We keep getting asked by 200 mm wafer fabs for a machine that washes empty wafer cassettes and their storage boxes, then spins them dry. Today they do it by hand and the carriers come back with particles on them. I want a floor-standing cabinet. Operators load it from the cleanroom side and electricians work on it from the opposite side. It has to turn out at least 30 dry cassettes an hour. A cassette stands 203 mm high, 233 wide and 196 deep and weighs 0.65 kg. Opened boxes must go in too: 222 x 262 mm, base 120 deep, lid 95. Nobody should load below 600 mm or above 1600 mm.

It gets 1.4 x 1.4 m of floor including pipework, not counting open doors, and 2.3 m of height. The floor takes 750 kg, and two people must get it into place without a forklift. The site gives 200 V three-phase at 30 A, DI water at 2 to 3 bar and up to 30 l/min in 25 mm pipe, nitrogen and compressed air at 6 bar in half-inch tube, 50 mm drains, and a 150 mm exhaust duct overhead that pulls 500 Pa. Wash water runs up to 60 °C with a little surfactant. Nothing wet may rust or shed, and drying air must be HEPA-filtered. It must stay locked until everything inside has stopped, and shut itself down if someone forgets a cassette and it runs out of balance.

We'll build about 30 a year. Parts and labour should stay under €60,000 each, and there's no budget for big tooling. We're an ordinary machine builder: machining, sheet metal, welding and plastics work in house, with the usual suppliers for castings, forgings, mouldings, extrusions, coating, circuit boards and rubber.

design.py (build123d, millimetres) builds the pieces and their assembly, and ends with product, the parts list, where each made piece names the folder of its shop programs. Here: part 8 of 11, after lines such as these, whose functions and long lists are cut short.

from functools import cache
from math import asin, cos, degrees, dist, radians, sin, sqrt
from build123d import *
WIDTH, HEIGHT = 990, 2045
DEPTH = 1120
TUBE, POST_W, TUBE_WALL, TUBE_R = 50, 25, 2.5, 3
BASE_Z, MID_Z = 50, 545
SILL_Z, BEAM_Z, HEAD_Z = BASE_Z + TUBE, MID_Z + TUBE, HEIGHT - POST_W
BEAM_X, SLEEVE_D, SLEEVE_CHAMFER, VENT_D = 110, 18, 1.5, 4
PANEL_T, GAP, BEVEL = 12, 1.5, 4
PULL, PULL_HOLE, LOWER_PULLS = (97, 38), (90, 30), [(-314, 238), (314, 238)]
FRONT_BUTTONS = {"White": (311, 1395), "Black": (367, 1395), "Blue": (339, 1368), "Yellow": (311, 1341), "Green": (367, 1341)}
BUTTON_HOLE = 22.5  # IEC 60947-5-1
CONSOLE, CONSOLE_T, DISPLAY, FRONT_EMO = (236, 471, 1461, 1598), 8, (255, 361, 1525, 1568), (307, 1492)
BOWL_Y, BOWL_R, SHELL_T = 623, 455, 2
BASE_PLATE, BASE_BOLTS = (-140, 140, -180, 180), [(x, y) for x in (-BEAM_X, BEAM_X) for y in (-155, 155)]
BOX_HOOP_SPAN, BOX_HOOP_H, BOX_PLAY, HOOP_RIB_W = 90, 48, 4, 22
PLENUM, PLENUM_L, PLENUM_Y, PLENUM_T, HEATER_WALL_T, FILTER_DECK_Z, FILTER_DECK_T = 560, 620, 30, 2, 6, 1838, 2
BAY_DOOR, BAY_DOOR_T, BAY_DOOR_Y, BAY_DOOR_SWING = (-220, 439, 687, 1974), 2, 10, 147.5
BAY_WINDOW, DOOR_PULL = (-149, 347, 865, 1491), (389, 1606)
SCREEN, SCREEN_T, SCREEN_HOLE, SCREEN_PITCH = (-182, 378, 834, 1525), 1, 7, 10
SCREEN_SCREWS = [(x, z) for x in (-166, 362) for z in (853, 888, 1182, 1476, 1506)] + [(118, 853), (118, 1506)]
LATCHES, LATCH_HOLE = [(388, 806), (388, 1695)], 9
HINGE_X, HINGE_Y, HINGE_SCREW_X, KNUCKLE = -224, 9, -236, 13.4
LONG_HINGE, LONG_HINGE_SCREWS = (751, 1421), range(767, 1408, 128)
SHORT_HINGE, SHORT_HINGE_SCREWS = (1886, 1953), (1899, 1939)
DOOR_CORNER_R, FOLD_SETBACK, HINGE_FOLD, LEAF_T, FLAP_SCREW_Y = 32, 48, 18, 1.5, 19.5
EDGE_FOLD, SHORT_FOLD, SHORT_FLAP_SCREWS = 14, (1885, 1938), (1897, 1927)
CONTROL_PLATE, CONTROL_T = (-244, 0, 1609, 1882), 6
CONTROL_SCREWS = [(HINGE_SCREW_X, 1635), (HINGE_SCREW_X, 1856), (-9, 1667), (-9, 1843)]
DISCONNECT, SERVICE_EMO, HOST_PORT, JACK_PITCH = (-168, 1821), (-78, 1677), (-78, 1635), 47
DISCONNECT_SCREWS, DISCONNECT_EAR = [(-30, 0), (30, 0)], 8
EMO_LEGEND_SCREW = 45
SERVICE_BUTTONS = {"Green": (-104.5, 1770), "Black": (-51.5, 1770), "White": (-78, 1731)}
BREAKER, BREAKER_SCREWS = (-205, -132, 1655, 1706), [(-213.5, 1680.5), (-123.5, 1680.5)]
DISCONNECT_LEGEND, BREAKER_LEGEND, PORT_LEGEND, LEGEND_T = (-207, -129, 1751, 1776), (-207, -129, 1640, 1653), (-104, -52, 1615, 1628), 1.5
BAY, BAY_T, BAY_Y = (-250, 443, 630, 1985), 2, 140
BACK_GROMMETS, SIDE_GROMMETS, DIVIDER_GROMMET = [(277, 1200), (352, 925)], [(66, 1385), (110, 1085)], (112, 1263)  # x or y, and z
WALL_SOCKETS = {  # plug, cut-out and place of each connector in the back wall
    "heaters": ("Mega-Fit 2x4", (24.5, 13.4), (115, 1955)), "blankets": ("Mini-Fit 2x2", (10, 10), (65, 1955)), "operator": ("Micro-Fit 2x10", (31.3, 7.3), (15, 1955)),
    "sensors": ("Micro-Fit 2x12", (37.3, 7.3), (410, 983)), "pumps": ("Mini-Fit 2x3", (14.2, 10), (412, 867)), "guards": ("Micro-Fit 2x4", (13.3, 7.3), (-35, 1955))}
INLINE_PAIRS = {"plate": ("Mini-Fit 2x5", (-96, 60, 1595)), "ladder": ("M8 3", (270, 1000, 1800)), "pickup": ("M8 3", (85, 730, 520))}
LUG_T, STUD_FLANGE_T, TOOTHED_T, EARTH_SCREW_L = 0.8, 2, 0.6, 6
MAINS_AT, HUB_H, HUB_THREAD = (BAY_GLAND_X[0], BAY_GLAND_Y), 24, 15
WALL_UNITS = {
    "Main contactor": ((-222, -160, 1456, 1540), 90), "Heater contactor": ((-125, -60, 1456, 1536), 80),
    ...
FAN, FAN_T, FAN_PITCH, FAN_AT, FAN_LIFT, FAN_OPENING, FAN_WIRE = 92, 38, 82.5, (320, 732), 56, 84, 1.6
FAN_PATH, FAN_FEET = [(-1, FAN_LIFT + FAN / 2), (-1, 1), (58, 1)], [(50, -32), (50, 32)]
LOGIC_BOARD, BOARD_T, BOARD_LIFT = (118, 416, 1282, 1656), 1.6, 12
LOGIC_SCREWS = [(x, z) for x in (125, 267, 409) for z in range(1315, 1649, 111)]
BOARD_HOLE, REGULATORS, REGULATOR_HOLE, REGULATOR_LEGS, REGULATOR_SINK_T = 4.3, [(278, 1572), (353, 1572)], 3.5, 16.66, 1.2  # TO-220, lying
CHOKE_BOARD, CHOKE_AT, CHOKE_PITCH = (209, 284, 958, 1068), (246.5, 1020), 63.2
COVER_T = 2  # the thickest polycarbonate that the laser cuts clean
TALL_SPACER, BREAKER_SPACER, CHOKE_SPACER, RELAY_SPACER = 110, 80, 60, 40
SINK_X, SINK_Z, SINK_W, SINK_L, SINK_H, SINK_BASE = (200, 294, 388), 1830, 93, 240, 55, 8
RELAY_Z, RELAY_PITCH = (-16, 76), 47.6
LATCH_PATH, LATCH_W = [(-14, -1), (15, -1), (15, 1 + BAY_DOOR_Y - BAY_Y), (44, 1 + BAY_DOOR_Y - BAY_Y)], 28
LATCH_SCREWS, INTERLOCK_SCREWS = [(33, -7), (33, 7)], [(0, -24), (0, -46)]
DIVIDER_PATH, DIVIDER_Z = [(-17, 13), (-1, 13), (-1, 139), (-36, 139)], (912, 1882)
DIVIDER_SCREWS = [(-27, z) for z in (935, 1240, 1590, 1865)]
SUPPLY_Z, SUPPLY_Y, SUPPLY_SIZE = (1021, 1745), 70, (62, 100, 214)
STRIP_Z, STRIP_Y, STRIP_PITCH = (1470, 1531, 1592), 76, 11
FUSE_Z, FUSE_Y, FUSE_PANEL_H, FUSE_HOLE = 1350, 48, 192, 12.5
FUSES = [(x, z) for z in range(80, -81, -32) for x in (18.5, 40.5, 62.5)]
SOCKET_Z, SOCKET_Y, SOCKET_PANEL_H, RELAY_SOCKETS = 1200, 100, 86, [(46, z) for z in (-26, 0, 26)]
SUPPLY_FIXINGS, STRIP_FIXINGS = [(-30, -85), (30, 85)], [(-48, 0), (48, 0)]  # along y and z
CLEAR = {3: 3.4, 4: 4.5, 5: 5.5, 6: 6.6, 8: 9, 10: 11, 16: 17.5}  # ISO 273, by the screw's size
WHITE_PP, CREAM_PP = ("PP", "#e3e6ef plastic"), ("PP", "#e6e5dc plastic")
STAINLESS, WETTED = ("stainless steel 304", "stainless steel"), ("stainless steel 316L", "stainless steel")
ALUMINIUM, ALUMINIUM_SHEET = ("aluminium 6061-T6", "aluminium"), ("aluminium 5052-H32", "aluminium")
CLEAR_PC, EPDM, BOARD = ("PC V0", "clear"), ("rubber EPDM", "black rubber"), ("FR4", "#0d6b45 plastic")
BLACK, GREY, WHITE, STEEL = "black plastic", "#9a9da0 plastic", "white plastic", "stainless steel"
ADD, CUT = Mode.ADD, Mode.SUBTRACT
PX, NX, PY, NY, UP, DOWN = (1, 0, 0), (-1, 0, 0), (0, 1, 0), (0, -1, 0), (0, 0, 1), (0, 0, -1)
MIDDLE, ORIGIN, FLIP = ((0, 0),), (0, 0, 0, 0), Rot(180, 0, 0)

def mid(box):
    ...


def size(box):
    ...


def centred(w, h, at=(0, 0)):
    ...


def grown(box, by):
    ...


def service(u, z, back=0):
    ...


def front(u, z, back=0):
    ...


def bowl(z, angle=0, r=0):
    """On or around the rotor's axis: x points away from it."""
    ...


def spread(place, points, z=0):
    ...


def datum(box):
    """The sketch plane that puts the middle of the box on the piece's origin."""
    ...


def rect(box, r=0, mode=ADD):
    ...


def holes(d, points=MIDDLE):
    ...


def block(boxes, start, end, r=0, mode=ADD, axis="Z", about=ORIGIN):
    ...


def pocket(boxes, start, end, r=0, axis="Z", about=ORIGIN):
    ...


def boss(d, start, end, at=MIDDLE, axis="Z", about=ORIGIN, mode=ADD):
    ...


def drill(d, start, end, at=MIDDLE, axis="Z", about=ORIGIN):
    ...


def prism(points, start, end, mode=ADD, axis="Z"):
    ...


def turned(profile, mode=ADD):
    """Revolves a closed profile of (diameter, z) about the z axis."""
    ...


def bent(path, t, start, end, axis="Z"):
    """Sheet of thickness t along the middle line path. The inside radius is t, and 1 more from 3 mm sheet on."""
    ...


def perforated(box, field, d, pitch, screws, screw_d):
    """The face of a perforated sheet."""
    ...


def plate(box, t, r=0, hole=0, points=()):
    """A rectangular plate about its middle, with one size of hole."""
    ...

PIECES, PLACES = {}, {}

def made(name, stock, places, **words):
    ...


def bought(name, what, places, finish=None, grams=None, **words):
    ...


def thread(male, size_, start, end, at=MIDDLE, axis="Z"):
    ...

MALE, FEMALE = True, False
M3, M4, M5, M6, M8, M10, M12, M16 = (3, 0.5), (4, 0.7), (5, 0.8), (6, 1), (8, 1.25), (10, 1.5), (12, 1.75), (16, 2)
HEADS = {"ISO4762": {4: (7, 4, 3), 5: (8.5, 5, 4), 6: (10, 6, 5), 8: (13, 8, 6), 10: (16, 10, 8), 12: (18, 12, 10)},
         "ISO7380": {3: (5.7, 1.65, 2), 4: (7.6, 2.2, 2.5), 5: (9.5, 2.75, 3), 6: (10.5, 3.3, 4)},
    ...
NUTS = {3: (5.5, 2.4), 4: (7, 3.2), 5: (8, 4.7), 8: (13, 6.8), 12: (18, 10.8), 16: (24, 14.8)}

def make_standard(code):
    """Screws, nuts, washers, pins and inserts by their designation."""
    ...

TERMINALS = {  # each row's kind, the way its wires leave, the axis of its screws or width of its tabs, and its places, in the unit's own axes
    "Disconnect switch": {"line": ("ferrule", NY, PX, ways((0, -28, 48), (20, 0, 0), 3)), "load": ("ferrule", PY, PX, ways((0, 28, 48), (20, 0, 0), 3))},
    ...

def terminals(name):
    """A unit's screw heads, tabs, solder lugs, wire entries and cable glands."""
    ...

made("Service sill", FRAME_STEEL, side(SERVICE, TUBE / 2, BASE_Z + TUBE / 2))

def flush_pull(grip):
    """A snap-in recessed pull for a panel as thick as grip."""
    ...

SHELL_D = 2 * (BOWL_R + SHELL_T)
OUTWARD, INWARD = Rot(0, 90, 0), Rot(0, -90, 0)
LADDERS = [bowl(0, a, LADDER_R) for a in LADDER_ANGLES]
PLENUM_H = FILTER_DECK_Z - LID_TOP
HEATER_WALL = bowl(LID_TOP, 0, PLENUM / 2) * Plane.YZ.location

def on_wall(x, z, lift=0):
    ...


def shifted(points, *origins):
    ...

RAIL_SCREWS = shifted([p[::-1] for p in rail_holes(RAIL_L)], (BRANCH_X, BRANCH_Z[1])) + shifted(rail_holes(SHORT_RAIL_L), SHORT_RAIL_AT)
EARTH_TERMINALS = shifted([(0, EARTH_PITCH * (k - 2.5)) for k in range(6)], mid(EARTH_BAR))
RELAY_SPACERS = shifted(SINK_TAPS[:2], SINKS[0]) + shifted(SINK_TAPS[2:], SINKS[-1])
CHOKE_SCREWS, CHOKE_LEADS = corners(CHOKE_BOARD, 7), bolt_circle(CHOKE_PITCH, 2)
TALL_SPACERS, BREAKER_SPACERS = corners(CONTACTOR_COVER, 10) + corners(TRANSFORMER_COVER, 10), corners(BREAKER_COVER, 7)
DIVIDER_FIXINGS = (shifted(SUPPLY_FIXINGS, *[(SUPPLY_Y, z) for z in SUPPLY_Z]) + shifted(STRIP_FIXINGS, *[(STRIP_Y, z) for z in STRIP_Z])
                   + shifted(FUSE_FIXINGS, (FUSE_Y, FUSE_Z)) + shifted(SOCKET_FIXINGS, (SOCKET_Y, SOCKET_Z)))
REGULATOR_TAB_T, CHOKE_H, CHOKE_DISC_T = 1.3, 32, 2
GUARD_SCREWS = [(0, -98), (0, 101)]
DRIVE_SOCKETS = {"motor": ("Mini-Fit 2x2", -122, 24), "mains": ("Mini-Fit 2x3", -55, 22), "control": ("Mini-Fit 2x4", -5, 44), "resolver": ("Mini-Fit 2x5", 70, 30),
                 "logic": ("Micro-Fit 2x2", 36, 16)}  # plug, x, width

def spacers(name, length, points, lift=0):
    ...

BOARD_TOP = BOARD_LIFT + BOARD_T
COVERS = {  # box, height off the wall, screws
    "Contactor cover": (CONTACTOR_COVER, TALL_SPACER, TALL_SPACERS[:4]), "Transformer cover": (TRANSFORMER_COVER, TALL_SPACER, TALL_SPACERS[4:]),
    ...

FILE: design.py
bought("Relay screw", "ISO7380 M4x10", [at * Pos(0, way * RELAY_PITCH / 2, 3) for at in PLACES["Solid state relay"] for way in (-1, 1)], STEEL)
spacers("Board spacer", BOARD_LIFT, LOGIC_SCREWS + CHOKE_SCREWS)
made("Logic board", BOARD, on_wall(*mid(LOGIC_BOARD), BOARD_LIFT))
bought("Board screw", "ISO7380 M4x8", [on_wall(*p, BOARD_TOP) for p in LOGIC_SCREWS], STEEL)
bought("Regulator sink", "finned heat sink for a lying TO-220, 50 x 19, 11 K/W", [on_wall(*p, BOARD_TOP) for p in REGULATORS], "#1c1c1c paint", 8, material=ALUMINIUM[0])
bought("Voltage regulator", "L7805, TO-220", [on_wall(*p, BOARD_TOP + REGULATOR_SINK_T) for p in REGULATORS], BLACK, 2)
bought("Regulator screw", "ISO7045 M3x8", [at * Pos(0, 0, REGULATOR_TAB_T) for at in PLACES["Voltage regulator"]], STEEL)
bought("Regulator nut", "ISO4032 M3", [on_wall(*p, BOARD_LIFT) * FLIP for p in REGULATORS], STEEL)
made("Choke board", BOARD, on_wall(*mid(CHOKE_BOARD), BOARD_LIFT))
bought("Choke", "toroidal choke 1 mH 10 A", on_wall(*CHOKE_AT, BOARD_TOP), "#a3201f plastic", 260, material="copper")
bought("Choke sleeve", f"nylon spacer 10 x {CHOKE_H} for M4", on_wall(*CHOKE_AT, BOARD_TOP), WHITE, 2, material="PA6-GF30 V0")
bought("Choke disc", "nylon mounting disc 45 for a toroid", on_wall(*CHOKE_AT, BOARD_TOP + CHOKE_H), "#a3201f plastic", 4, material="PA6 V0")
bought("Choke screw", "ISO7380 M4x40", on_wall(*CHOKE_AT, BOARD_TOP + CHOKE_H + CHOKE_DISC_T), STEEL)
bought("Choke nut", "ISO4032 M4", on_wall(*CHOKE_AT, BOARD_LIFT) * FLIP, STEEL)
spacers("Choke spacer", CHOKE_SPACER, CHOKE_SCREWS, BOARD_TOP)
spacers("Tall spacer", TALL_SPACER, TALL_SPACERS)
spacers("Breaker spacer", BREAKER_SPACER, BREAKER_SPACERS)
spacers("Relay spacer", RELAY_SPACER, RELAY_SPACERS, SINK_H)
for cover, (cover_box, cover_lift, _) in COVERS.items():
    made(cover, CLEAR_PC, on_wall(*mid(cover_box), cover_lift))
bought("Cover screw", "ISO7380 M4x8", [on_wall(*p, lift + COVER_T) for _, lift, screws in COVERS.values() for p in screws], STEEL)
made("Latch bracket", STAINLESS, [service(*p, BAY_DOOR_Y) for p in LATCHES])
bought("Bracket screw", "ISO7380 M4x6", [on_wall(*p, BAY_T) for p in shifted(LATCH_SCREWS, *LATCHES)] + spread(on_wall(*FAN_AT), FAN_FEET, BAY_T) + [on_wall(*p, 1) for p in RAIL_SCREWS], STEEL)
bought("Bay interlock", "door interlock plunger switch 24 V", PLACES["Latch bracket"][0], BLACK, 35, threads=thread(FEMALE, M4, 14, 6, INTERLOCK_SCREWS, "X"))
bought("Interlock screw", "ISO7380 M4x8", [PLACES["Latch bracket"][0] * Pos(16, *p) * OUTWARD for p in INTERLOCK_SCREWS], STEEL)
made("Bay divider", STAINLESS, Pos(0, 0, sum(DIVIDER_Z) / 2))
bought("Divider screw", "ISO7380 M4x6", [on_wall(*p, BAY_T) for p in DIVIDER_SCREWS], STEEL)
SUPPLY_THREADS = (thread(FEMALE, M4, 0, 7, SUPPLY_FIXINGS, "X")
                  + thread(FEMALE, M3, -SUPPLY_SIZE[1] / 2, 7 - SUPPLY_SIZE[1] / 2, shifted(GUARD_SCREWS, (SUPPLY_SIZE[0] / 2, 0)), "Y"))
bought("Valve supply", "open-frame power supply 120 V to 24 V 4.5 A", Pos(0, SUPPLY_Y, SUPPLY_Z[0]), "#55585c paint", 750, threads=SUPPLY_THREADS)
bought("Logic supply", "open-frame power supply 120 V to 12 V 3 A", Pos(0, SUPPLY_Y, SUPPLY_Z[1]), "#55585c paint", 700, threads=SUPPLY_THREADS)
made("Supply guard", CLEAR_PC, [service(SUPPLY_SIZE[0] / 2, z, SUPPLY_Y - SUPPLY_SIZE[1] / 2) for z in SUPPLY_Z])
bought("Supply guard screw", "ISO7380 M3x8", [p for at in PLACES["Supply guard"] for p in spread(at, GUARD_SCREWS, COVER_T)], STEEL)
bought("Terminal strip", "barrier terminal strip, 8 ways linked in pairs, 20 A", [Pos(0, STRIP_Y, z) for z in STRIP_Z], BLACK, 70, threads=thread(FEMALE, M4, 0, 8, STRIP_FIXINGS, "X"))
made("Fuse panel", STAINLESS, Pos(0, FUSE_Y, FUSE_Z))
bought("Fuse holder", "snap-in panel fuse holder 5 x 20 with fuse", [service(x, FUSE_Z + z, FUSE_Y) for x, z in FUSES[:16]], BLACK, 8, material="PA6 V0")
made("Relay bracket", STAINLESS, Pos(0, SOCKET_Y, SOCKET_Z))
bought("Control relay", "plug-in relay 24 V, two contacts 10 A, in a snap-in socket", [service(x, SOCKET_Z + z, SOCKET_Y) for x, z in RELAY_SOCKETS], "#c9c3a6 plastic", 50, material="PC")
bought("Divider unit screw", "ISO7380 M4x8", [Pos(-BAY_T, *p) * INWARD for p in DIVIDER_FIXINGS], STEEL)


# ---------------------------------------------------------------- control plate and buttons

LEGENDS = (DISCONNECT_LEGEND, BREAKER_LEGEND, PORT_LEGEND)
JACK_SCREWS = shifted([(-JACK_PITCH / 2, 0), (JACK_PITCH / 2, 0)], HOST_PORT)


def legend_screws(box):
    return [(box[0] + 5, mid(box)[1]), (box[1] - 5, mid(box)[1])]


LEGEND_SCREWS = [p for box in LEGENDS for p in legend_screws(box)] + [(SERVICE_EMO[0] + EMO_LEGEND_SCREW, SERVICE_EMO[1])]


def make_control_plate():
    with BuildPart() as part:
        with BuildSketch(datum(CONTROL_PLATE)):
            rect(CONTROL_PLATE, 3)
            rect(BREAKER, 1.5, CUT)
            rect(centred(41, 11, HOST_PORT), 2, CUT)
            holes(BUTTON_HOLE, [DISCONNECT, SERVICE_EMO, *SERVICE_BUTTONS.values()])
            holes(3, JACK_SCREWS + LEGEND_SCREWS)
            holes(BOARD_HOLE, spread(Pos(*DISCONNECT), DISCONNECT_SCREWS))
        extrude(amount=CONTROL_T)
        with Locations(datum(CONTROL_PLATE).offset(CONTROL_T)), Locations(*CONTROL_SCREWS, *BREAKER_SCREWS):
            CounterSinkHole(CLEAR[4] / 2, HEADS["ISO10642"][4][0] / 2, counter_sink_angle=90)
    return part.part


def legend(box):
    return plate(box, LEGEND_T, 1, 3.2, legend_screws(box))


def make_disconnect_legend():
    return legend(DISCONNECT_LEGEND)


def make_breaker_legend():
    return legend(BREAKER_LEGEND)


def make_port_legend():
    return legend(PORT_LEGEND)


def make_emergency_legend():
    with BuildPart() as part:
        with BuildSketch():
            Circle(18)
            rect((0, 52, -12, 12), 1)
            holes(BUTTON_HOLE)
            holes(3.2, [(EMO_LEGEND_SCREW, 0)])
        extrude(amount=LEGEND_T)
    return part.part


def make_disconnect_plate():
    with BuildPart() as part:
        block(centred(88, 88), 0, 10, 6)
        boss(22, -18, 0)
        drill(10.1, -10, 10)
        drill(M4[0], 0, 8, DISCONNECT_SCREWS)
    return part.part


def make_disconnect_knob():
    with BuildPart() as part:
        turned([(0, -10), (10, -10), (10, 10), (88, 10), (86, 30), (78, 30), (76, 20), (0, 20)])
        prism([(0, 32), (-13, 20), (-9, -39), (9, -39), (13, 20)], 20, 46)
        drill(7, 40, 46, [(0, 10)])
        pocket([centred(8, 20, (x, -40)) for x in (-15, 15)], 20, 27)  # for padlocks
    return part.part


def make_disconnect_switch():
    """Two screws pass its ears and the control plate into the handle's plate, and take the switching torque."""
    with BuildPart() as part:
        block(centred(70, 80), 0, 62, 4)
        pocket([centred(14, 24, (x, y)) for x in (-20, 0, 20) for y in (-40, 40)], 35, 62)
        pocket([centred(20, 16, (x, 0)) for x in (-35, 35)], DISCONNECT_EAR, 62)
        drill(CLEAR[4], 0, DISCONNECT_EAR, DISCONNECT_SCREWS)
        drill(BUTTON_HOLE, 0, 14)
        terminals("Disconnect switch")
    return part.part


def make_main_breaker():
    with BuildPart() as part:
        block(centred(75, 96), -62, 0, 2)
        block(centred(100, 16), -8, 0, 2)
        block(grown(BREAKER, -0.3), 0, CONTROL_T + 2, 1.5, about=BREAKER)
        pocket(centred(14, 28, (0, 4)), CONTROL_T - 1, CONTROL_T + 2, 1)
        block(centred(10, 14, (0, 8)), CONTROL_T - 1, CONTROL_T + 12, 2)
        boss(5, CONTROL_T + 2, CONTROL_T + 4, [(18, 4), (28, 10)])
        drill(4, -8, 0, BREAKER_SCREWS, about=BREAKER)
        terminals("Main breaker")
    return part.part


def make_host_socket():
    """D-sub 25, IEC 60807-3."""
    with BuildPart() as part:
        block(centred(53, 12.5), 0, 1, 1)
        prism([(-19.2, 4), (19.2, 4), (17.8, -4), (-17.8, -4)], 1, 7)
        block(centred(40, 10), -12, 0, 2)
        drill(3.2, 0, 1, [(-JACK_PITCH / 2, 0), (JACK_PITCH / 2, 0)])
        terminals("Host socket")
    return part.part


def make_button_bezel():
    with BuildPart() as part:
        turned([(0, -18), (22, -18), (22, 0), (29, 0), (29, 11), (27.5, 13), (23.5, 13), (23.5, 6), (0, 6)])
    return part.part


def make_button_cap():
    with BuildPart() as part:
        turned([(0, 6), (23.4, 6), (23.4, 13), (21, 14), (0, 14)])
    return part.part


def button_block(name, w):
    with BuildPart() as part:
        boss(28, 0, 18)
        block(centred(w, 28), 18, 44, 2)
        drill(22, 0, 17)
        terminals(name)
    return part.part


def make_contact_block():
    return button_block("Contact block", 20)


def make_lamp_block():
    return button_block("Lamp block", 12)


EMO_STROKE = 4


def make_emergency_collar():
    with BuildPart() as part:
        turned([(0, -20), (22, -20), (22, 0), (40, 0), (47, 8), (47, 30), (43, 30), (43, 16), (14.1, 16), (14.1, 2), (0, 2)])
        pocket([centred(20, 20, (0, y)) for y in (-22, 22)], 16, 30)
    return part.part


def make_emergency_button():
    with BuildPart() as part:
        turned([(0, 2 + EMO_STROKE), (14, 2 + EMO_STROKE), (14, 22), (40, 22), (40, 31), (34, 35), (0, 36)])
    return part.part


def on_plate(x, z, lift=0):
    return service(x, z, PANEL_T - CONTROL_T - lift)


DISCONNECT_HANDLE, BUTTON, EMERGENCY = "rotary disconnect handle 88 x 88 with detent", "push-button head 22 mm", "emergency-off head 40 mm, latching, with guard collar"
M22 = (22, 1)
CAPS = {"Green": "#0f9a78", "Black": "#1c1c1c", "White": "#e4e1d2", "Blue": "#1a56b0", "Yellow": "#d6a018"}
made("Control plate", WHITE_PP, service(*mid(CONTROL_PLATE), PANEL_T))
bought("Control plate screw", "ISO10642 M4x10", [on_plate(*p) for p in CONTROL_SCREWS], STEEL)
for legend_name, legend_box in zip(("Disconnect legend", "Breaker legend", "Port legend"), LEGENDS):
    made(legend_name, ("ABS", "#e6e2cf plastic"), on_plate(*mid(legend_box)))
bought("Legend screw", "ISO7045 M3x6", [on_plate(*p, LEGEND_T) for p in LEGEND_SCREWS], STEEL)
made("Emergency legend", ("ABS", "#a01f2e plastic"), on_plate(*SERVICE_EMO))
bought("Disconnect plate", DISCONNECT_HANDLE, on_plate(*DISCONNECT), "#242426 plastic", 70, threads=thread(FEMALE, M4, 0, 8, DISCONNECT_SCREWS))
bought("Disconnect knob", DISCONNECT_HANDLE, on_plate(*DISCONNECT), "#242426 plastic", 70)
bought("Disconnect switch", "load-break switch 3-pole 63 A, two-screw panel mounting", on_plate(*DISCONNECT, -CONTROL_T) * FLIP, GREY, 300)
bought("Disconnect screw", "ISO4762 M4x20", spread(PLACES["Disconnect switch"][0], DISCONNECT_SCREWS, DISCONNECT_EAR), STEEL)
bought("Main breaker", "earth-leakage circuit breaker 3-pole 200 V 30 A", on_plate(*mid(BREAKER), -CONTROL_T), BLACK, 550,
       threads=thread(FEMALE, M4, 0, -8, [(x - mid(BREAKER)[0], 0) for x, _ in BREAKER_SCREWS]))
bought("Breaker screw", "ISO10642 M4x12", [on_plate(*p) for p in BREAKER_SCREWS], STEEL)
bought("Host socket", "D-sub socket, 25 pins", on_plate(*HOST_PORT), BLACK, 12)
bought("Jack screw", "ISO7045 M3x6", [on_plate(*p, 1) for p in JACK_SCREWS], STEEL)
bought("Button bezel", BUTTON, [on_plate(*p) for p in SERVICE_BUTTONS.values()] + [front(*p, PANEL_T) for p in FRONT_BUTTONS.values()], GREY, 14, threads=thread(MALE, M22, 0, -18))
for colour, tint in CAPS.items():
    bought(f"{colour} button", BUTTON, [at for at, name in zip(PLACES["Button bezel"], [*SERVICE_BUTTONS, *FRONT_BUTTONS]) if name == colour], f"{tint} plastic", 3)
bought("Emergency collar", EMERGENCY, [on_plate(*SERVICE_EMO, LEGEND_T), front(*FRONT_EMO, -CONSOLE_T)], "#c9c9c6 plastic", 30, threads=thread(MALE, M22, 0, -20))
bought("Emergency button", EMERGENCY, PLACES["Emergency collar"], "#8e2630 plastic", 15)
bought("Contact block", "contact block 24 V, 1 NO or 1 NC, with 22 mm ring nut",
       [at * FLIP for at in [on_plate(*p, -CONTROL_T) for p in (SERVICE_BUTTONS["Green"], SERVICE_BUTTONS["Black"], SERVICE_EMO)]
        + [front(*p, PANEL_T + 2) for p in FRONT_BUTTONS.values()] + [front(*FRONT_EMO)]], BLACK, 22, threads=thread(FEMALE, M22, 0, 17))
bought("Lamp block", "LED lamp block 24 V with 22 mm ring nut", on_plate(*SERVICE_BUTTONS["White"], -CONTROL_T) * FLIP, BLACK, 18, threads=thread(FEMALE, M22, 0, 17))


# ---------------------------------------------------------------- electrical door

def door_fold(axis, way, span, deep):
    """Folds a stretch of one edge of the door inward, between two relief notches."""
    along = "XY".index(axis)
    edge, (start, end) = size(BAY_DOOR)[1 - along] / 2, (c - mid(BAY_DOOR)[along] for c in span)
    root, middle = way * (edge - 2.5 * BAY_DOOR_T), way * (edge - BAY_DOOR_T / 2)
    length, width = (start - BAY_DOOR_T, end + BAY_DOOR_T), sorted((root, way * edge))
    pocket((*width, *length) if along else (*length, *width), 0, BAY_DOOR_T)
    bent([(root, BAY_DOOR_T / 2), (middle, BAY_DOOR_T / 2), (middle, BAY_DOOR_T - deep)], BAY_DOOR_T, start, end, axis)


def make_bay_door():
    straights = grown(BAY_DOOR, -FOLD_SETBACK)
    with BuildPart() as part:
        with BuildSketch(datum(BAY_DOOR)):
            rect(BAY_DOOR, DOOR_CORNER_R)
            rect(grown(CONTROL_PLATE, 3), 5, CUT)
            rect(BAY_WINDOW, 5, CUT)
            rect(centred(*PULL_HOLE[::-1], DOOR_PULL), 3, CUT)
            holes(4, SCREEN_SCREWS)
            holes(LATCH_HOLE, LATCHES)
        extrude(amount=BAY_DOOR_T)
        for way in (-1, 1):
            door_fold("X", way, straights[:2], EDGE_FOLD)
        door_fold("Y", 1, straights[2:], EDGE_FOLD)
        for span in (LONG_HINGE, SHORT_FOLD):
            door_fold("Y", -1, span, HINGE_FOLD)
        drill(M4[0], -size(BAY_DOOR)[0] / 2, 0, [(z - mid(BAY_DOOR)[1], BAY_DOOR_Y - FLAP_SCREW_Y) for z in (*LONG_HINGE_SCREWS, *SHORT_FLAP_SCREWS)], "X")
    return part.part


SCREEN_HOLES = (grown(SCREEN, -2), SCREEN_HOLE, SCREEN_PITCH, SCREEN_SCREWS, CLEAR[4])


def make_door_screen():
    with BuildPart() as part:
        extrude(perforated(SCREEN, *SCREEN_HOLES), SCREEN_T, dir=UP, clean=False)
    return part.part


def make_door_pull():
    return flush_pull(BAY_DOOR_T)


def hinge_leaf(span, screws, fixed):
    """One leaf of a piano hinge along z. The fixed one holds the pin and lies on the bay's lip; the other lies on the door's fold."""
    length, r, fold = span[1] - span[0], PANEL_T - HINGE_Y, BAY_DOOR[0] - HINGE_X
    gaps = [centred(2 * fold + 0.4, KNUCKLE + 0.2, (0, (k + 0.5) * KNUCKLE)) for k in range(round(length / KNUCKLE)) if k % 2 == fixed]
    with BuildPart() as part:
        with BuildSketch():
            Circle(r)
            rect((-19, 0, r - LEAF_T, r) if fixed else (fold - LEAF_T, fold, -1, HINGE_FOLD - 1))
        extrude(amount=length)
        pocket(gaps, -fold, fold, axis="Y")
        if fixed:
            boss(2.9, 0, length)
            drill(CLEAR[4], 0, r, [(HINGE_SCREW_X - HINGE_X, z - span[0]) for z in screws], "Y")
        else:
            drill(3, 0, length)
            drill(CLEAR[4], 0, fold, [(FLAP_SCREW_Y - HINGE_Y, z - span[0]) for z in screws], "X")
    return part.part


def make_long_hinge_leaf():
    return hinge_leaf(LONG_HINGE, LONG_HINGE_SCREWS, True)


def make_long_hinge_flap():
    return hinge_leaf(LONG_HINGE, LONG_HINGE_SCREWS, False)


def make_short_hinge_leaf():
    return hinge_leaf(SHORT_HINGE, SHORT_HINGE_SCREWS, True)


def make_short_hinge_flap():
    return hinge_leaf(SHORT_HINGE, SHORT_FLAP_SCREWS, False)


def make_latch_sleeve():
    with BuildPart() as part:
        turned([(7.1, -BAY_DOOR_T), (LATCH_HOLE + 0.1, -BAY_DOOR_T), (LATCH_HOLE + 0.1, 0), (12, 0), (12, 0.8), (7.1, 0.8)])
    return part.part


def make_latch_stud():
    with BuildPart() as part:
        turned([(0, -9), (4, -9), (7, -6.5), (7, -BAY_DOOR_T - BAY_T), (3, -BAY_DOOR_T - BAY_T), (3, -1.8), (7, -1.8), (7, 0.8), (11, 0.8), (11, 2), (7, 4), (0, 4)])
        pocket(centred(1.2, 12), 2.5, 4)
        pocket([centred(3, 8, (x, 0)) for x in (-3.1, 3.1)], -9, -3)
    return part.part


DOOR_FACE, QUARTER_TURN = BAY_DOOR_Y - BAY_DOOR_T, "captive quarter-turn fastener with spring and press-in sleeve"
made("Bay door", (STAINLESS[0], "#e2e3e6 paint"), service(*mid(BAY_DOOR), BAY_DOOR_Y))
made("Door screen", STAINLESS, service(*mid(SCREEN), DOOR_FACE))
bought("Screen screw", "ISO7045 M4x5", [service(*p, DOOR_FACE - SCREEN_T) for p in SCREEN_SCREWS], STEEL)
bought("Door pull", "snap-in flush pull 97 x 38 for 2 mm sheet", service(*DOOR_PULL, DOOR_FACE) * Rot(0, 0, -90), BLACK, 16, material="ABS")
for hinge, (hinge_z, hinge_top) in (("Long hinge", LONG_HINGE), ("Short hinge", SHORT_HINGE)):
    for leaf in ("leaf", "flap"):
        bought(f"{hinge} {leaf}", f"stainless piano hinge 40 x {hinge_top - hinge_z}", Pos(HINGE_X, HINGE_Y, hinge_z), STEEL, round((hinge_top - hinge_z) / 3), material=STAINLESS[0])
bought("Hinge screw", "ISO7045 M4x6", [service(HINGE_SCREW_X, z, PANEL_T - LEAF_T) for z in (*LONG_HINGE_SCREWS, *SHORT_HINGE_SCREWS)], STEEL)
bought("Flap screw", "ISO7045 M4x6", [Pos(BAY_DOOR[0] - LEAF_T, FLAP_SCREW_Y, z) * INWARD for z in (*LONG_HINGE_SCREWS, *SHORT_FLAP_SCREWS)], STEEL)
bought("Latch sleeve", QUARTER_TURN, [service(*p, DOOR_FACE) for p in LATCHES], STEEL, 1)
bought("Latch stud", QUARTER_TURN, PLACES["Latch sleeve"], STEEL, 4)


# ---------------------------------------------------------------- copies, joins and steps

COMMON_PARTS = {  # a part that serves in several places is one piece; each use names its share of the copies
    "Panel insert": ("Service panel insert", "Front panel insert"), "Insert screw": ("Service panel screw", "Front panel screw"),
    "Panel screw": ("Side panel screw", "Facility panel screw"), "Panel magnet": ("Pot magnet", "Grille magnet"),
    "Tapping screw": ("Grille screw", "Button plate screw"), "Nozzle": ("Outer nozzle", "Inner nozzle"),
    "Short pillar": ("Baffle pillar", "Pickup boss", "Prefilter stop"), "Socket screw M6": ("Stack screw", "Pan screw"),
    "Socket screw M8": ("Lantern screw", "Hub screw"), "Bar screw": ("Crossbar screw", "Filter clamp screw"),
    "Clinch nut": ("Deck nut", "Heat sink nut"), "Sheet screw": ("Bay screw", "Hood screw"),
    "Short bay screw": ("Unit screw", "Bracket screw", "Divider screw"), "Medium bay screw": ("Board screw", "Cover screw", "Interlock screw", "Divider unit screw"),
    "Long bay screw": ("Earth bar screw", "Relay screw"), "Small screw": ("Legend screw", "Jack screw"),
    "Piano hinge screw": ("Hinge screw", "Flap screw"), "Distributor fitting": ("Floor fitting",)}
USES = {}
for common, uses in COMMON_PARTS.items():
    PLACES.setdefault(common, [])
    for use in uses:
        USES[use] = [f"{common}-{len(PLACES[common]) + k + 1}" for k in range(len(PLACES[use]))]
        PIECES[common] = PIECES.pop(use)
        PLACES[common] += PLACES[use]
PIECES["Short pillar"]["folder"] = "short_pillar"


def placed(name, piece):
    return [place * piece for place in PLACES[name]]


def standard(name):
    return placed(name, make_standard(PIECES[name]["bought"]))


def every(*pieces):
    """The names of all copies of these pieces; the name of a copy stands for itself."""
    return [copy for name in pieces for copy in USES.get(name, [f"{name}-{k + 1}" for k in range(len(PLACES[name]))] if name in PLACES else [name])]


def share(k, n, *pieces):
    """The k-th of n equal lots of each piece's copies."""
    return [copy for name in pieces for i, copy in enumerate(every(name)) if i * n // len(PLACES[name]) == k]


def place_of(copy):
    name, _, number = copy.rpartition("-")
    return PLACES[name][int(number) - 1]


def direction(place, way=UP):
    return tuple(round(c, 6) + 0 for c in (place * Pos(*way)).position - place.position)


def joined(kind, pieces, onto):
    """Joins each copy to one of the others, which share them evenly."""
    pieces, onto = (every(*names) if isinstance(names, list) else every(names) for names in (pieces, onto))
    return [[copy, onto[k * len(onto) // len(pieces)], kind] for k, copy in enumerate(pieces)]


def welded(onto, *pieces):
    return [join for name in pieces for join in joined("weld", name, onto)]


def put(way, travel, *pieces):
    """One step for each piece, or list of copies, which comes from one side."""
    return [{"put": every(*name) if isinstance(name, list) else every(name), "from": way, "travel": travel} for name in pieces]


def fit(travel, *pieces, along=UP):
    """Each copy comes along an axis of its own."""
    steps = []
    for name in pieces:
        ways = {}
        for copy in every(*name) if isinstance(name, list) else every(name):
            ways.setdefault(direction(place_of(copy), along), []).append(copy)
        steps += [{"put": copies, "from": way, "travel": travel} for way, copies in ways.items()]
    return steps


def sideways(travel, *pieces):
    """Each copy is brought in from the nearer side of the cabinet, then along its own axis."""
    hands = [(hand, [copy for copy in every(name) if (place_of(copy).position.X > 0) == (hand > 0)]) for name in pieces for hand in (-1, 1)]
    return [step for hand, copies in hands for step in after(fit(travel, copies), (hand * WIDTH * 0.6, 0, 0))]


def after(steps, move):
    """The same steps, for copies that first have to make another move to get there."""
    return [{"put": step["put"], "path": [tuple(c * step["travel"] for c in step["from"]), move]} for step in steps]


def group(name, first, *steps):
    return {"group": name, "steps": [{"put": every(first)}, *(step for some in steps for step in (some if isinstance(some, list) else [some]))]}


def bring(name, *path):
    return {"put": every(name), "path": list(path)}


LADDER_PIECES = ("Ladder end", "Lower pivot", "Upper pivot", "Ladder side", "Ladder shelf", "Ladder strap", "Ladder crossbar", "Crossbar screw", "Upper rod", "Lower rod",
                 "Carrier rail", "Carrier hoop", "Box hoop")


def ladder_load(k):
    return [] if k % 2 else [f"{name}-{k // 2 + 1}" for name in ("Box base", "Box lid", "Cassette")]


def ladder_steps(k):
    ends, lower, upper, sides, shelves, straps, bars, screws, upper_rods, lower_rods, rails, hoops, box_hoops = (share(k, len(LADDERS), name) for name in LADDER_PIECES)
    out = Vector(direction(LADDERS[k], PX))
    return [group(f"ladder {k + 1}", ends[0], fit(30, lower), put(UP, 30, sides), put(tuple(out), 250, shelves), put(UP, 30, ends[1], upper, hoops, box_hoops), put(tuple(out), 80, straps),
                  put(UP, 950, rails), put(tuple(out), 80, bars, screws), put(DOWN, 520, lower_rods), put(UP, 440, upper_rods),
                  [bring(load, (0, 0, BOX_HOOP_H), tuple(out * -260)) for load in ladder_load(k)]),
            bring(f"@ladder {k + 1}", (0, 0, 26), tuple(out * 300))]


def ladder_joins(k):
    ends, lower, upper, sides, shelves, straps, bars, _, upper_rods, lower_rods, rails, hoops, box_hoops = (share(k, len(LADDERS), name) for name in LADDER_PIECES)
    seams = [(sides, ends + shelves + straps), (lower, ends[:1]), (upper, ends[1:]), (lower_rods, bars[:3]), (upper_rods, bars[3:]), (rails, ends + shelves),
             *[([one], [level]) for some in (hoops, box_hoops) for one, level in zip(some, ends[:1] + shelves)]]
    return [[a, b, "weld"] for some, others in seams for a in some for b in others] + [[load, level, "rests"] for load, level in zip(ladder_load(k), ends[:1] + shelves)]


# ---------------------------------------------------------------- what holds the wiring

DECK_LANE_Z, BEAM_SIDE, SHELL_TIE_ANGLE = FILTER_DECK_Z - 11, BEAM_X + TUBE / 2, 116
MOUNT_FACES = {  # the copy, its face's normal, and the face's place along that axis
    "wall": ("Bay wall-1", NY, BAY_Y), "back": ("Bay wall-1", PY, BAY_Y + BAY_T), "inside": ("Bay wall-1", NX, BAY[1] - BAY_T), "outside": ("Bay wall-1", PX, BAY[1]),
    "roof": ("Bay end-2", DOWN, BAY[3]), "divider": ("Bay divider-1", NX, -BAY_T), "latch": ("Latch bracket-1", NX, LATCHES[0][0] + LATCH_PATH[1][0] - BAY_T / 2),
    "monitor": ("Vibration monitor-1", UP, WALL_UNITS["Vibration monitor"][0][3]), **{f"sink {k}": (f"Heat sink-{k}", NY, BAY_Y - SINK_H) for k in (1, 2, 3)},
    "deck": ("Filter deck-1", DOWN, FILTER_DECK_Z), "panel": ("Front panel-1", NY, DEPTH - PANEL_T), "shell": ("Bowl shell-1", None, SHELL_D / 2),
    "rail": ("Cross rail-2", DOWN, MID_Z), "beam": ("Drive beam-2", DOWN, MID_Z), "outrigger": ("Outrigger-2", DOWN, MID_Z), "right beam": ("Drive beam-2", PX, BEAM_SIDE)}
TRUNK_X, TRUNK_Y, LOW_Z, RISER_X, FALL_X, ARCH_Z, HEAD_LANE_Z, LOOP_Y = 100, 125, 888, -58, 351, 1690, 1908, 90
TRUNK_Z, TRUNK_THICKEST = (950, 1050, 1160, 1274, 1355, 1455, 1476, 1558, 1602, 1660, 1720, 1805, 1872), 1465
HOLDS = {  # a tie on a mount on that face, a tie round that copy, or a loose fork; the bundle's middle; its way
    **{f"trunk {z}": ("wall", (TRUNK_X, TRUNK_Y, z), UP) for z in TRUNK_Z},
    **{f"low {x}": ("wall", (x, 129, LOW_Z), PX) for x in (-20, 60, 135, 215, 300, 365)},
    **{f"riser {z}": ("wall", (RISER_X, 127, z), UP) for z in (1625, 1750, 1860)},
    **{f"comb {k}": (None, (34, 123, z), PX) for k, z in enumerate((1443, 1500, 1561, 1620))},
    "head": (None, (25, 118, HEAD_LANE_Z), PX), "roof 0": (None, (80, 92, 1915), PX), "drop": ("wall", (-48, 130, 815), UP), "coils": ("wall", (-140, 131, 1582), PX),
    "arch 1": ("wall", (138, 130, ARCH_Z), PX), "arch 2": ("wall", (208, 131, ARCH_Z), PX),
    "shelf": ("monitor", (200, 98, 1246), PX), "shelf end": (None, (285, 98, 1246), PX),
    "fall 1": ("wall", (FALL_X, 130, 1176), UP), "fall 2": ("wall", (FALL_X, 130, 1045), UP),
    **{f"roof {k + 1}": ("roof", (x - 40, 66, 1976), PX) for k, x in enumerate(SINK_X[:2])},
    "sink power": (None, (160, 79, 1860), PX), "sink earth": ("sink 2", (305, 79, 1744), PX),
    **{f"gate {k + 1}": (f"sink {k + 1}", (x, 78, 1764), PX) for k, x in ((1, 262), (2, 356))}, "gate 4": (None, (434, 80, 1735), UP),
    **{f"side {z}": ("inside", (433, y, z), UP) for y, z in ((118, 1285), (118, 1415), (80, 1600))}, "valve fork": (None, (365, 92, 1248), PX),
    "hub fork": (None, (*MAINS_AT, 1965), UP), "earth 1": ("wall", (-100, 133, 1932), PX), "earth 2": ("wall", (76, 133, 1845), UP), "earth 3": ("wall", (76, 133, 1690), UP),
    "branch 1": ("wall", (-210, 128, 1200), UP), "branch 2": ("wall", (-210, 131, 1090), UP), "tap fork": (None, (-100, *DIVIDER_GROMMET), PX),

    "heater tie": ("divider", (-11, 75, 1310), UP), "motor tie": ("divider", (-9, 75, 975), UP),
    "plate 1": (None, (-108, 82, 1655), UP), "plate 2": (None, (-108, 82, 1712), UP),
    "speed tie": ("wall", (296.5, 132, 1000), UP), "motor fork": (None, (318, 98, 892), PX), "latch tie": ("latch", (391.5, 95, 806), UP),
    # behind the bay, under the filter deck and down the operator face
    **{f"exhaust {k + 1}": ("back", (x, 150.5, 925), PX) for k, x in enumerate((250, -195))},
    "hose 1000": ("outside", (456, 98, 1000), UP), "hose 700": ("back", (428, 155, 700), UP),
    "limit tie": ("back", (360, 149, 1220), UP), "back 1": ("back", (380, 152, 1560), UP), "back 2": ("back", (380, 152, 1740), UP),
    **{f"heater tie {k + 1}": ("deck", (365, y, DECK_LANE_Z), PY) for k, y in enumerate((380, 550, 720))}, "heater fork": (None, (365, 790, DECK_LANE_Z), PY),
    "blanket tie 1": ("deck", (10, 285, DECK_LANE_Z + 3), PX), "blanket tie 2": ("deck", (-270, 285, DECK_LANE_Z + 3), PX),
    "blanket fork": (None, (110, 215, 1865), UP),
    **{f"rear {k + 1}": ("deck", (x, 322, DECK_LANE_Z - 1), PX) for k, x in enumerate((120, -100, -300))},
    **{f"left {k + 1}": ("deck", (-370, y, DECK_LANE_Z - 1), PY) for k, y in enumerate((480, 740, 1000))},
    **{f"right {k + 1}": ("deck", (410, y, DECK_LANE_Z + 2), PY) for k, y in enumerate((440, 735, 1030))},
    "top fork": (None, (290, 215, 1800), PY),
    "console tie": ("panel", (-370, 1096, 1680), UP), "button fork": (None, (-339, 1025, 1450), UP),
    "tower tie 1": ("panel", (400, 1101, 1720), UP), "tower tie 2": ("panel", (400, 1101, 1470), UP),
    **{f"shell {z}": ("shell", bowl(z, SHELL_TIE_ANGLE, SHELL_D / 2 + 7).position, way) for z, way in ((1118, direction(Rot(0, 0, SHELL_TIE_ANGLE), NY)), (1440, UP))},
    # in the fluid bay
    "sensor tie": ("back", (355, 154, 700), UP), "pump tie": ("back", (395, 151, 700), UP),
    **{f"beam {y}": ("Drive beam-2", (BEAM_SIDE - 4, y, MID_Z - out), PY) for y, out in ((420, 7), (830, 4))},
    "beam 230": ("Drive beam-2", (BEAM_SIDE + 8, 230, 570), PY), "beam 1000": ("right beam", (BEAM_SIDE + 6.5, 1000, 570), PY),
    **{f"motor {y}": ("Drive beam-2", (BEAM_X - 5, y, MID_Z - 6), PY) for y in (270, 380)},
    "cross tie": ("beam", (BEAM_X, 150, MID_Z - 10), PX), **{f"pump {y}": ("Drive beam-1", (TUBE + 5 - BEAM_SIDE, y, 565), PY) for y in (250, 410)},
    "gas tie": ("outrigger", (-250, BOWL_Y + BASE_BOLTS[1][1], MID_Z - 7.5), PY),
    **{f"pilot {y}": ("Drive beam-1", (-BEAM_X, y, MID_Z - 8), PY) for y in (180, 860)}, "purge fork": (None, (300, 75, 480), PX),
    **{f"door {z}": ("panel", (-360, 1099, z), UP) for z in (720, 1020)}, "lock tie": ("panel", (-300, 1099, 1130), PX),
    "rail tie": ("rail", (-150, 1083, MID_Z - 6.5), PX), **{f"switch {z}": ("panel", (-300, 1101.5, z), UP) for z in (720, 930)}}
for fork in ("trunk 1160", "trunk 1355", "trunk 1476", "trunk 1602", "trunk 1720", "low 300", "riser 1750"):  # between two mounts
    HOLDS[fork] = (None, *HOLDS[fork][1:])
WELD_ON = {"panel": "Tie saddle", "shell": "Tie bridge"}
MOUNTED = {piece: [name for name, (on, *_) in HOLDS.items() if on in MOUNT_FACES and WELD_ON.get(on, "Tie mount") == piece] for piece in ("Tie mount", *WELD_ON.values())}
MOUNTS = {name: f"{piece}-{k + 1}" for piece, names in MOUNTED.items() for k, name in enumerate(names)}
MOUNT_HOSTS = {copy: MOUNT_FACES[HOLDS[name][0]][0] for name, copy in MOUNTS.items()}
EARTH_STUDS = [
    ("Bay wall-1", Pos(BAY[0] + BAY_T, 45, 1895) * OUTWARD), ("Bay door-1", service(-180, 1960, BAY_DOOR_Y) * FLIP), ("Bay end-2", Pos(-60, 100, BAY[3] + BAY_T)),
    ("Top cross rail-1", service(60, HEAD_Z + POST_W / 2, TUBE) * FLIP), ("Heater wall-1", HEATER_WALL * Pos(-170, PLENUM_H / 2, HEATER_WALL_T))]


def mount_place(name):
    on, at, _ = HOLDS[name]
    _, normal, level = MOUNT_FACES[on]
    if on == "shell":
        return bowl(at.Z, SHELL_TIE_ANGLE, level) * OUTWARD
    return Plane([level if n else c for n, c in zip(normal, at)], z_dir=normal).location


def hold(name):
    on, at, along = HOLDS[name]
    return {"at": at, "along": along, **({"tie": MOUNTS.get(name, on)} if on else {})}


def fixings(*hosts):
    """The steps that put the earth studs, their nuts and the tie mounts on these pieces."""
    studs = [k + 1 for k, (host, _) in enumerate(EARTH_STUDS) if host in every(*hosts)]
    return fit(12, [f"Earth stud-{k}" for k in studs], [f"Earth nut-{k}" for k in studs], [copy for copy, host in MOUNT_HOSTS.items() if host in every(*hosts)])


bought("Tie mount", "self-adhesive cable tie mount 19 x 19, heat-stabilised", [mount_place(name) for name in MOUNTED["Tie mount"]], BLACK, 1, material="PA6 V0")
bought("Tie saddle", "weld-on polypropylene cable tie mount 19 x 19", [mount_place(name) for name in MOUNTED["Tie saddle"]], WHITE, 1, material="PP")
bought("Tie bridge", "weld-on stainless cable tie mount 19 x 44", [mount_place(name) for name in MOUNTED["Tie bridge"]], STEEL, 12, material=WETTED[0])
bought("Earth stud", "flanged earth weld stud M5 x 10", [at for _, at in EARTH_STUDS], STEEL, 3, material=STAINLESS[0], threads=thread(MALE, M5, STUD_FLANGE_T, 10))
bought("Earth nut", "nut M5 with captive toothed lock washer", [at * Pos(0, 0, STUD_FLANGE_T + LUG_T) for _, at in EARTH_STUDS], STEEL, 2, material=STAINLESS[0],
       threads=thread(FEMALE, M5, TOOTHED_T, TOOTHED_T + NUTS[5][1]))


# ---------------------------------------------------------------- ends, runs and harnesses

def port(copy, at, out=UP, by="fitting", across=None, **words):
    """A line's end on a copy, from its place and way out in the piece's own axes."""
    place = place_of(copy)
    return {"on": copy, "by": by, "at": (place * Pos(*at)).position, "out": direction(place, out), **({"row": direction(place, across)} if across else {}), **words}


def row(unit, name=None, *numbers):
    """An end on a unit's row of terminals, or on these numbers of it."""
    copy = every(unit)[0]
    rows = TERMINALS[copy.rpartition("-")[0]]
    by, out, across, points = rows[name or min(rows)]
    used = {k: Vector(points[k - 1]) for k in numbers or range(1, len(points) + 1)}
    pins = {"pins": {str(k): (place_of(copy) * Pos(p)).position for k, p in used.items()}} if points[1:] else {}
    return port(copy, sum(used.values(), Vector()) / len(used), out, by, across, **pins)


def lug(copy, out, by="ring M5"):
    """A ring on a stud's flange or under a screw's head."""
    return {**port(copy, (0, 0, STUD_FLANGE_T if "stud" in copy else -LUG_T), by=by, across=UP), "out": tuple(Vector(out).normalized())}


def on_board(*refs, board="Logic board-1"):
    return {ref: {"board": board, "ref": ref} for ref in refs}


def wall_socket(name, out, mates):
    plug, _, (x, z) = WALL_SOCKETS[name]
    return {"on": "Bay wall-1", "by": plug, "at": (x, BAY_Y + BAY_T, z), "out": out, "row": PX, "mates": mates}


def field_plug(name):
    """Its contacts go into the housing once the cables are threaded."""
    return {**wall_socket(name, PY, f"Bay.{name}"), "fitted_in_place": True}


def drive_socket(name):
    plug, x, _ = DRIVE_SOCKETS[name]
    return port("Motor drive-1", (x, 96, 28), PY, plug, PX)


def inline(name, out, mates):
    plug, at = INLINE_PAIRS[name]
    return {"by": plug, "at": at, "out": out, "row": UP, "mates": mates}


def dressed(*way, **cover):
    """Single wires, bent by hand along the points."""
    return {"via": list(way), "dressed": True, **cover}


def tied(*way):
    return dressed(*way, cover="ties")


def bundled(*way):
    return {"via": list(way), "cover": "ties"}


def off_trunk(z, *way, back=False, **cover):
    """A branch that leaves the trunk at this height. It runs on from the last tie, away from the trunk's thickest part, or back toward it."""
    tie = max(t for t in TRUNK_Z if t < z - 18) if (z > TRUNK_THICKEST) != back else min(t for t in TRUNK_Z if t > z + 18)
    return dressed(f"trunk {tie}", (TRUNK_X, TRUNK_Y, z), *way, **cover)


def cable(kind, first, second, amps, *cores):
    """A core is its net, its pins at the two ends, and its colour."""
    return {"kind": kind[0], "d": kind[1], "from": first, "to": second, **({"cores": [[*core.split(), 0 if core.startswith("PE") else amps] for core in cores]} if cores else {})}


def harness(name, step, ends, runs, nets=(), cables=(), **holds):
    """A net is its name, wire and amps, then the two pins of each of its wires."""
    stops = [stop for run in runs for stop in (run["via"] if isinstance(run, dict) else run) if isinstance(stop, str)]
    return {"name": name, "after": every(step)[0], "ends": ends, "holds": {**{stop: hold(stop) for stop in stops if stop in HOLDS}, **holds}, "runs": runs,
            "wires": [[net, *link.split(), wire, amps] for net, wire, amps, *links in nets for link in links], "cables": list(cables)}


def phases(first, second, wire, amps, numbers=(1, 2, 3)):
    return [(f"L{k}", wire, amps, f"{first}.{k} {second}.{k}") for k in numbers]


# ---------------------------------------------------------------- wiring of the electrical bay

IN_BAY = "Choke spacer-1"  # the bay is wired on the bench, before its covers go on
MAINS, HEATER_BRANCH, TAP, EARTH = ("6 mm2 black", 22), ("4 mm2 black", 13), "AWG14 black", "AWG14 green-yellow"
MOTOR_PHASES, PUMP_PHASES = (1, 2), (2, 3)


def mains():
    """From the site's conduit to the branch breakers and the two load contactors."""
    def feed(name, step, first, second, *way, wire=MAINS, numbers=(1, 2, 3), **cover):
        return harness(name, step, {"a": row(first, "load", *numbers), "b": row(second, "line", *numbers)}, [dressed("a", *way, "b", **cover)], phases("a", "b", *wire, numbers))

    branches = {1: (3, (1, 2, 3), HEATER_BRANCH), 2: (2, MOTOR_PHASES, (TAP, 6)), 3: (1, PUMP_PHASES, (TAP, 3))}  # row of the block: breaker, phases, wire
    return [
        harness("Mains", "@roof",
                {"site": {"by": "open", "at": (*MAINS_AT, HEIGHT + HUB_H), "out": DOWN}, "switch": row("Disconnect switch", "line"), "earth": lug("Earth screw-6", PX, "ring M4")},
                [dressed("site", "hub fork", (*MAINS_AT, 1945), (DISCONNECT[0], 60, 1900), "switch", cover="sleeve"),
                 dressed("hub fork", (*MAINS_AT, 1932), (-150, 133, 1932), "earth 1", (76, 133, 1932), "earth 2", "earth 3", (76, 132, EARTH_TERMINALS[5][1]), "earth")],
                [*phases("site", "switch", *MAINS), ("PE", "6 mm2 green-yellow", 0, "site.4 earth.1")]),
        feed("Breaker feed", "Breaker screw-1", "Disconnect switch", "Main breaker"),
        feed("Contactor feed", "@control plate", "Main breaker", "Main contactor", (-168.5, 56, 1600), (-191, 88, 1572), cover="sleeve"),
        feed("Block feed", IN_BAY, "Main contactor", "Distribution block", (-191, 88, 1425), (-161.5, 95, 1395)),
        harness("Branches", IN_BAY,
                {**{f"block{k}": row("Distribution block", f"load {k}", *used) for k, (_, used, _) in branches.items()},
                 **{f"breaker{n}": row(f"Branch breaker-{n}", "line", *used) for n, used, _ in branches.values()}},
                [*[dressed(f"block{k}", (x, 75 + 8 * k, 1275), (-210, 128, 1225), "branch 1") for k, x in zip(branches, (-161.5, -172, -151))], tied("branch 1", "branch 2"),
                 dressed("branch 1", (-210, 128, 1175), (-215, 95, 1130), "breaker3"), dressed("branch 2", (-210, 128, 1070), (-210, 95, 1036.5), "breaker2"),
                 dressed("branch 2", (-210, 128, 1020), (-210, 95, 980.5), "breaker1")],
                [net for k, (n, used, wire) in branches.items() for net in phases(f"block{k}", f"breaker{n}", *wire, used)]),
        feed("Heater supply", IN_BAY, "Branch breaker-3", "Heater contactor", (-14, 95, 1130), (-11, 75, 1200), "heater tie", (-11, 75, 1360), (-92.5, 98, 1400), wire=HEATER_BRANCH),
        feed("Motor supply", IN_BAY, "Branch breaker-2", "Motor contactor", (-20, 95, 1036.5), (-9, 75, 1005), "motor tie", (-9, 75, 900), (-200, 82, 900), (-200, 82, 857),
             wire=("AWG16 black", 6), numbers=MOTOR_PHASES)]


def earth_straps():
    """The earth bar lies on the bay's wall; straps lead on to its door and to the frame."""
    return [harness(name, step, {"a": lug(f"Earth stud-{k}", first), "b": lug(f"Earth stud-{k + 1}", second)}, [run], [("PE", wire, 0, "a.1 b.1")])
            for name, step, k, first, second, run, wire in (
                ("Door earth", "Hinge screw", 1, UP, NX, ["a", 115, "b"], "2.5 mm2 green-yellow flex"),
                ("Frame earth", "Bay screw", 3, PX, DOWN, ["a", 145, "b"], "6 mm2 green-yellow"))]


STRIP_PAIRS = (("v12", "coil", "gnd2", "gnd1"), ("v24", "pe1", "pe2", "pe3"), ("feed", "return", "live", "neutral"))  # of each strip, from the door inward
BUTTON_NETS, LAMP_NETS = [colour.upper() for colour in FRONT_BUTTONS], ["LAMP_BLUE", "LAMP_AMBER", "LAMP_RED", "LAMP_GREEN", "GND"]
SENSOR_PINS = {  # the nets of each unit in the fluid bay, in the order of the wall socket's pins, and where they end in the bay
    "door": ("+24V DOOR_SHUT GND", "J3", 1), "home": ("+24V HOME GND", "J3", 4), "flow1": ("+24V FLOW1 GND", "J4", 1), "flow2": ("+24V FLOW2 GND", "J4", 4),
    "level": ("+24V LEVEL", "J4", 7), "dose1": ("DOSE1 GND", "J10", 1), "dose2": ("DOSE2 GND", "J10", 3), "leak": ("LEAK+ LEAK LEAK-", "leak_in", 1), "pickup": ("PICKUP+ PICKUP-", "pickup_in", 4)}
SENSOR_WIRES = [(unit, net, k + 1, f"{end}.{first + k}") for unit, (nets, end, first) in SENSOR_PINS.items() for k, net in enumerate(nets.split())]
GUARD_NETS, LADDER_NETS = ["SHUT1", "SHUT2", "LOCKED1", "LOCKED2"], ["+24V", "LADDER", "GND"]
BAY_NETS = [
    # Control supply. F1 and F2 1.6 A slow, ahead of the main contactor; F3 1.6 A slow; F4 2 A; F5 1 A; F6 0.5 A
    ("L2", TAP, 0.8, "main.1 F1.1"), ("L3", TAP, 0.8, "main.2 F2.1"), ("H1", "AWG18 black", 0.8, "F1.2 transformer.1"), ("H2", "AWG18 black", 0.8, "F2.2 transformer.2"),
    ("X1", "AWG18 red", 1.3, "transformer.3 F3.1"), ("120L", "AWG18 red", 1.3, "F3.2 live.1"), ("120L", "AWG18 red", 0.4, "live.2 F4.1", "live_.1 F5.1", "live_.2 F6.1"),
    ("SUPPLY24_L", "AWG18 red", 1, "F4.2 supply24.1"), ("SUPPLY12_L", "AWG18 red", 0.2, "F5.2 supply12.1"), ("FAN_L", "AWG20 red", 0.1, "F6.2 fan.1"),
    ("120N", "AWG18 white", 1.3, "transformer.4 neutral.1"), ("120N", "AWG18 white", 1, "neutral.2 supply24.2"), ("120N", "AWG18 white", 0.2, "neutral_.1 supply12.2", "neutral_.2 fan.2"),
    # 12 V by F7 2 A, 24 V by F8 3.15 A
    ("12V", "AWG20 orange", 1.5, "out12.1 v12.1", "v12.2 F7.1"), ("+12V_IN", "AWG20 orange", 1.5, "F7.2 J1.1"), ("GND", "AWG20 white", 1.5, "out12.2 J1.2"),
    ("24V", "AWG18 blue", 4, "out24.1 v24.1"), ("24V", "AWG18 blue", 2.7, "v24.2 F8.1"), ("24V", "AWG20 blue", 0.1, "v24_.1 F9.1"), ("24V", "AWG20 blue", 1.2, "v24_.2 F10.1"),
    ("+24V_IN", "AWG18 blue", 2.7, "F8.2 J2.1"),
    ("GND", "AWG18 white", 4, "out24.2 gnd1.1"), ("GND", "AWG18 white", 2.7, "gnd1.2 J2.2"), ("GND", "AWG20 white", 1, "gnd1_.1 safety.2"),
    ("GND", "AWG20 white", 0.3, "gnd1_.2 main.4", "gnd2_.1 plate.6"), ("GND", "AWG18 white", 0.02, "out24.3 gnd2.1"),
    # Stop loop by F9 0.5 A: bay interlock, front emergency button, control plate, safety relay. Start: green button and the main contactor's NC contact
    ("STOP1", "AWG20 red", 0.1, "F9.2 interlock.1"), ("STOP2", "AWG20 red", 0.1, "interlock.2 operator.11"), ("STOP3", "AWG20 red", 0.1, "operator.12 plate.1"),
    ("STOP5", "AWG20 red", 0.1, "plate.2 safety.1"),
    ("START1", "AWG20 yellow", 0.02, "safety.3 plate.3"), ("START2", "AWG20 yellow", 0.02, "plate.4 main.5"), ("START3", "AWG20 yellow", 0.02, "main.6 safety.4"),
    # The safety relay's contacts: main contactor and lamp by F10 2 A, and STARTED
    ("MAIN_FEED", "AWG20 blue", 1.2, "F10.2 safe.1"), ("MAIN_COIL", "AWG20 red", 0.3, "safe.2 coil.1", "coil.2 main.3", "coil_.1 plate.5"),
    ("+24V", "AWG20 blue", 1.8, "J2.3 safe.3"), ("STARTED", "AWG20 violet", 1.8, "safe.4 guarded.3"),
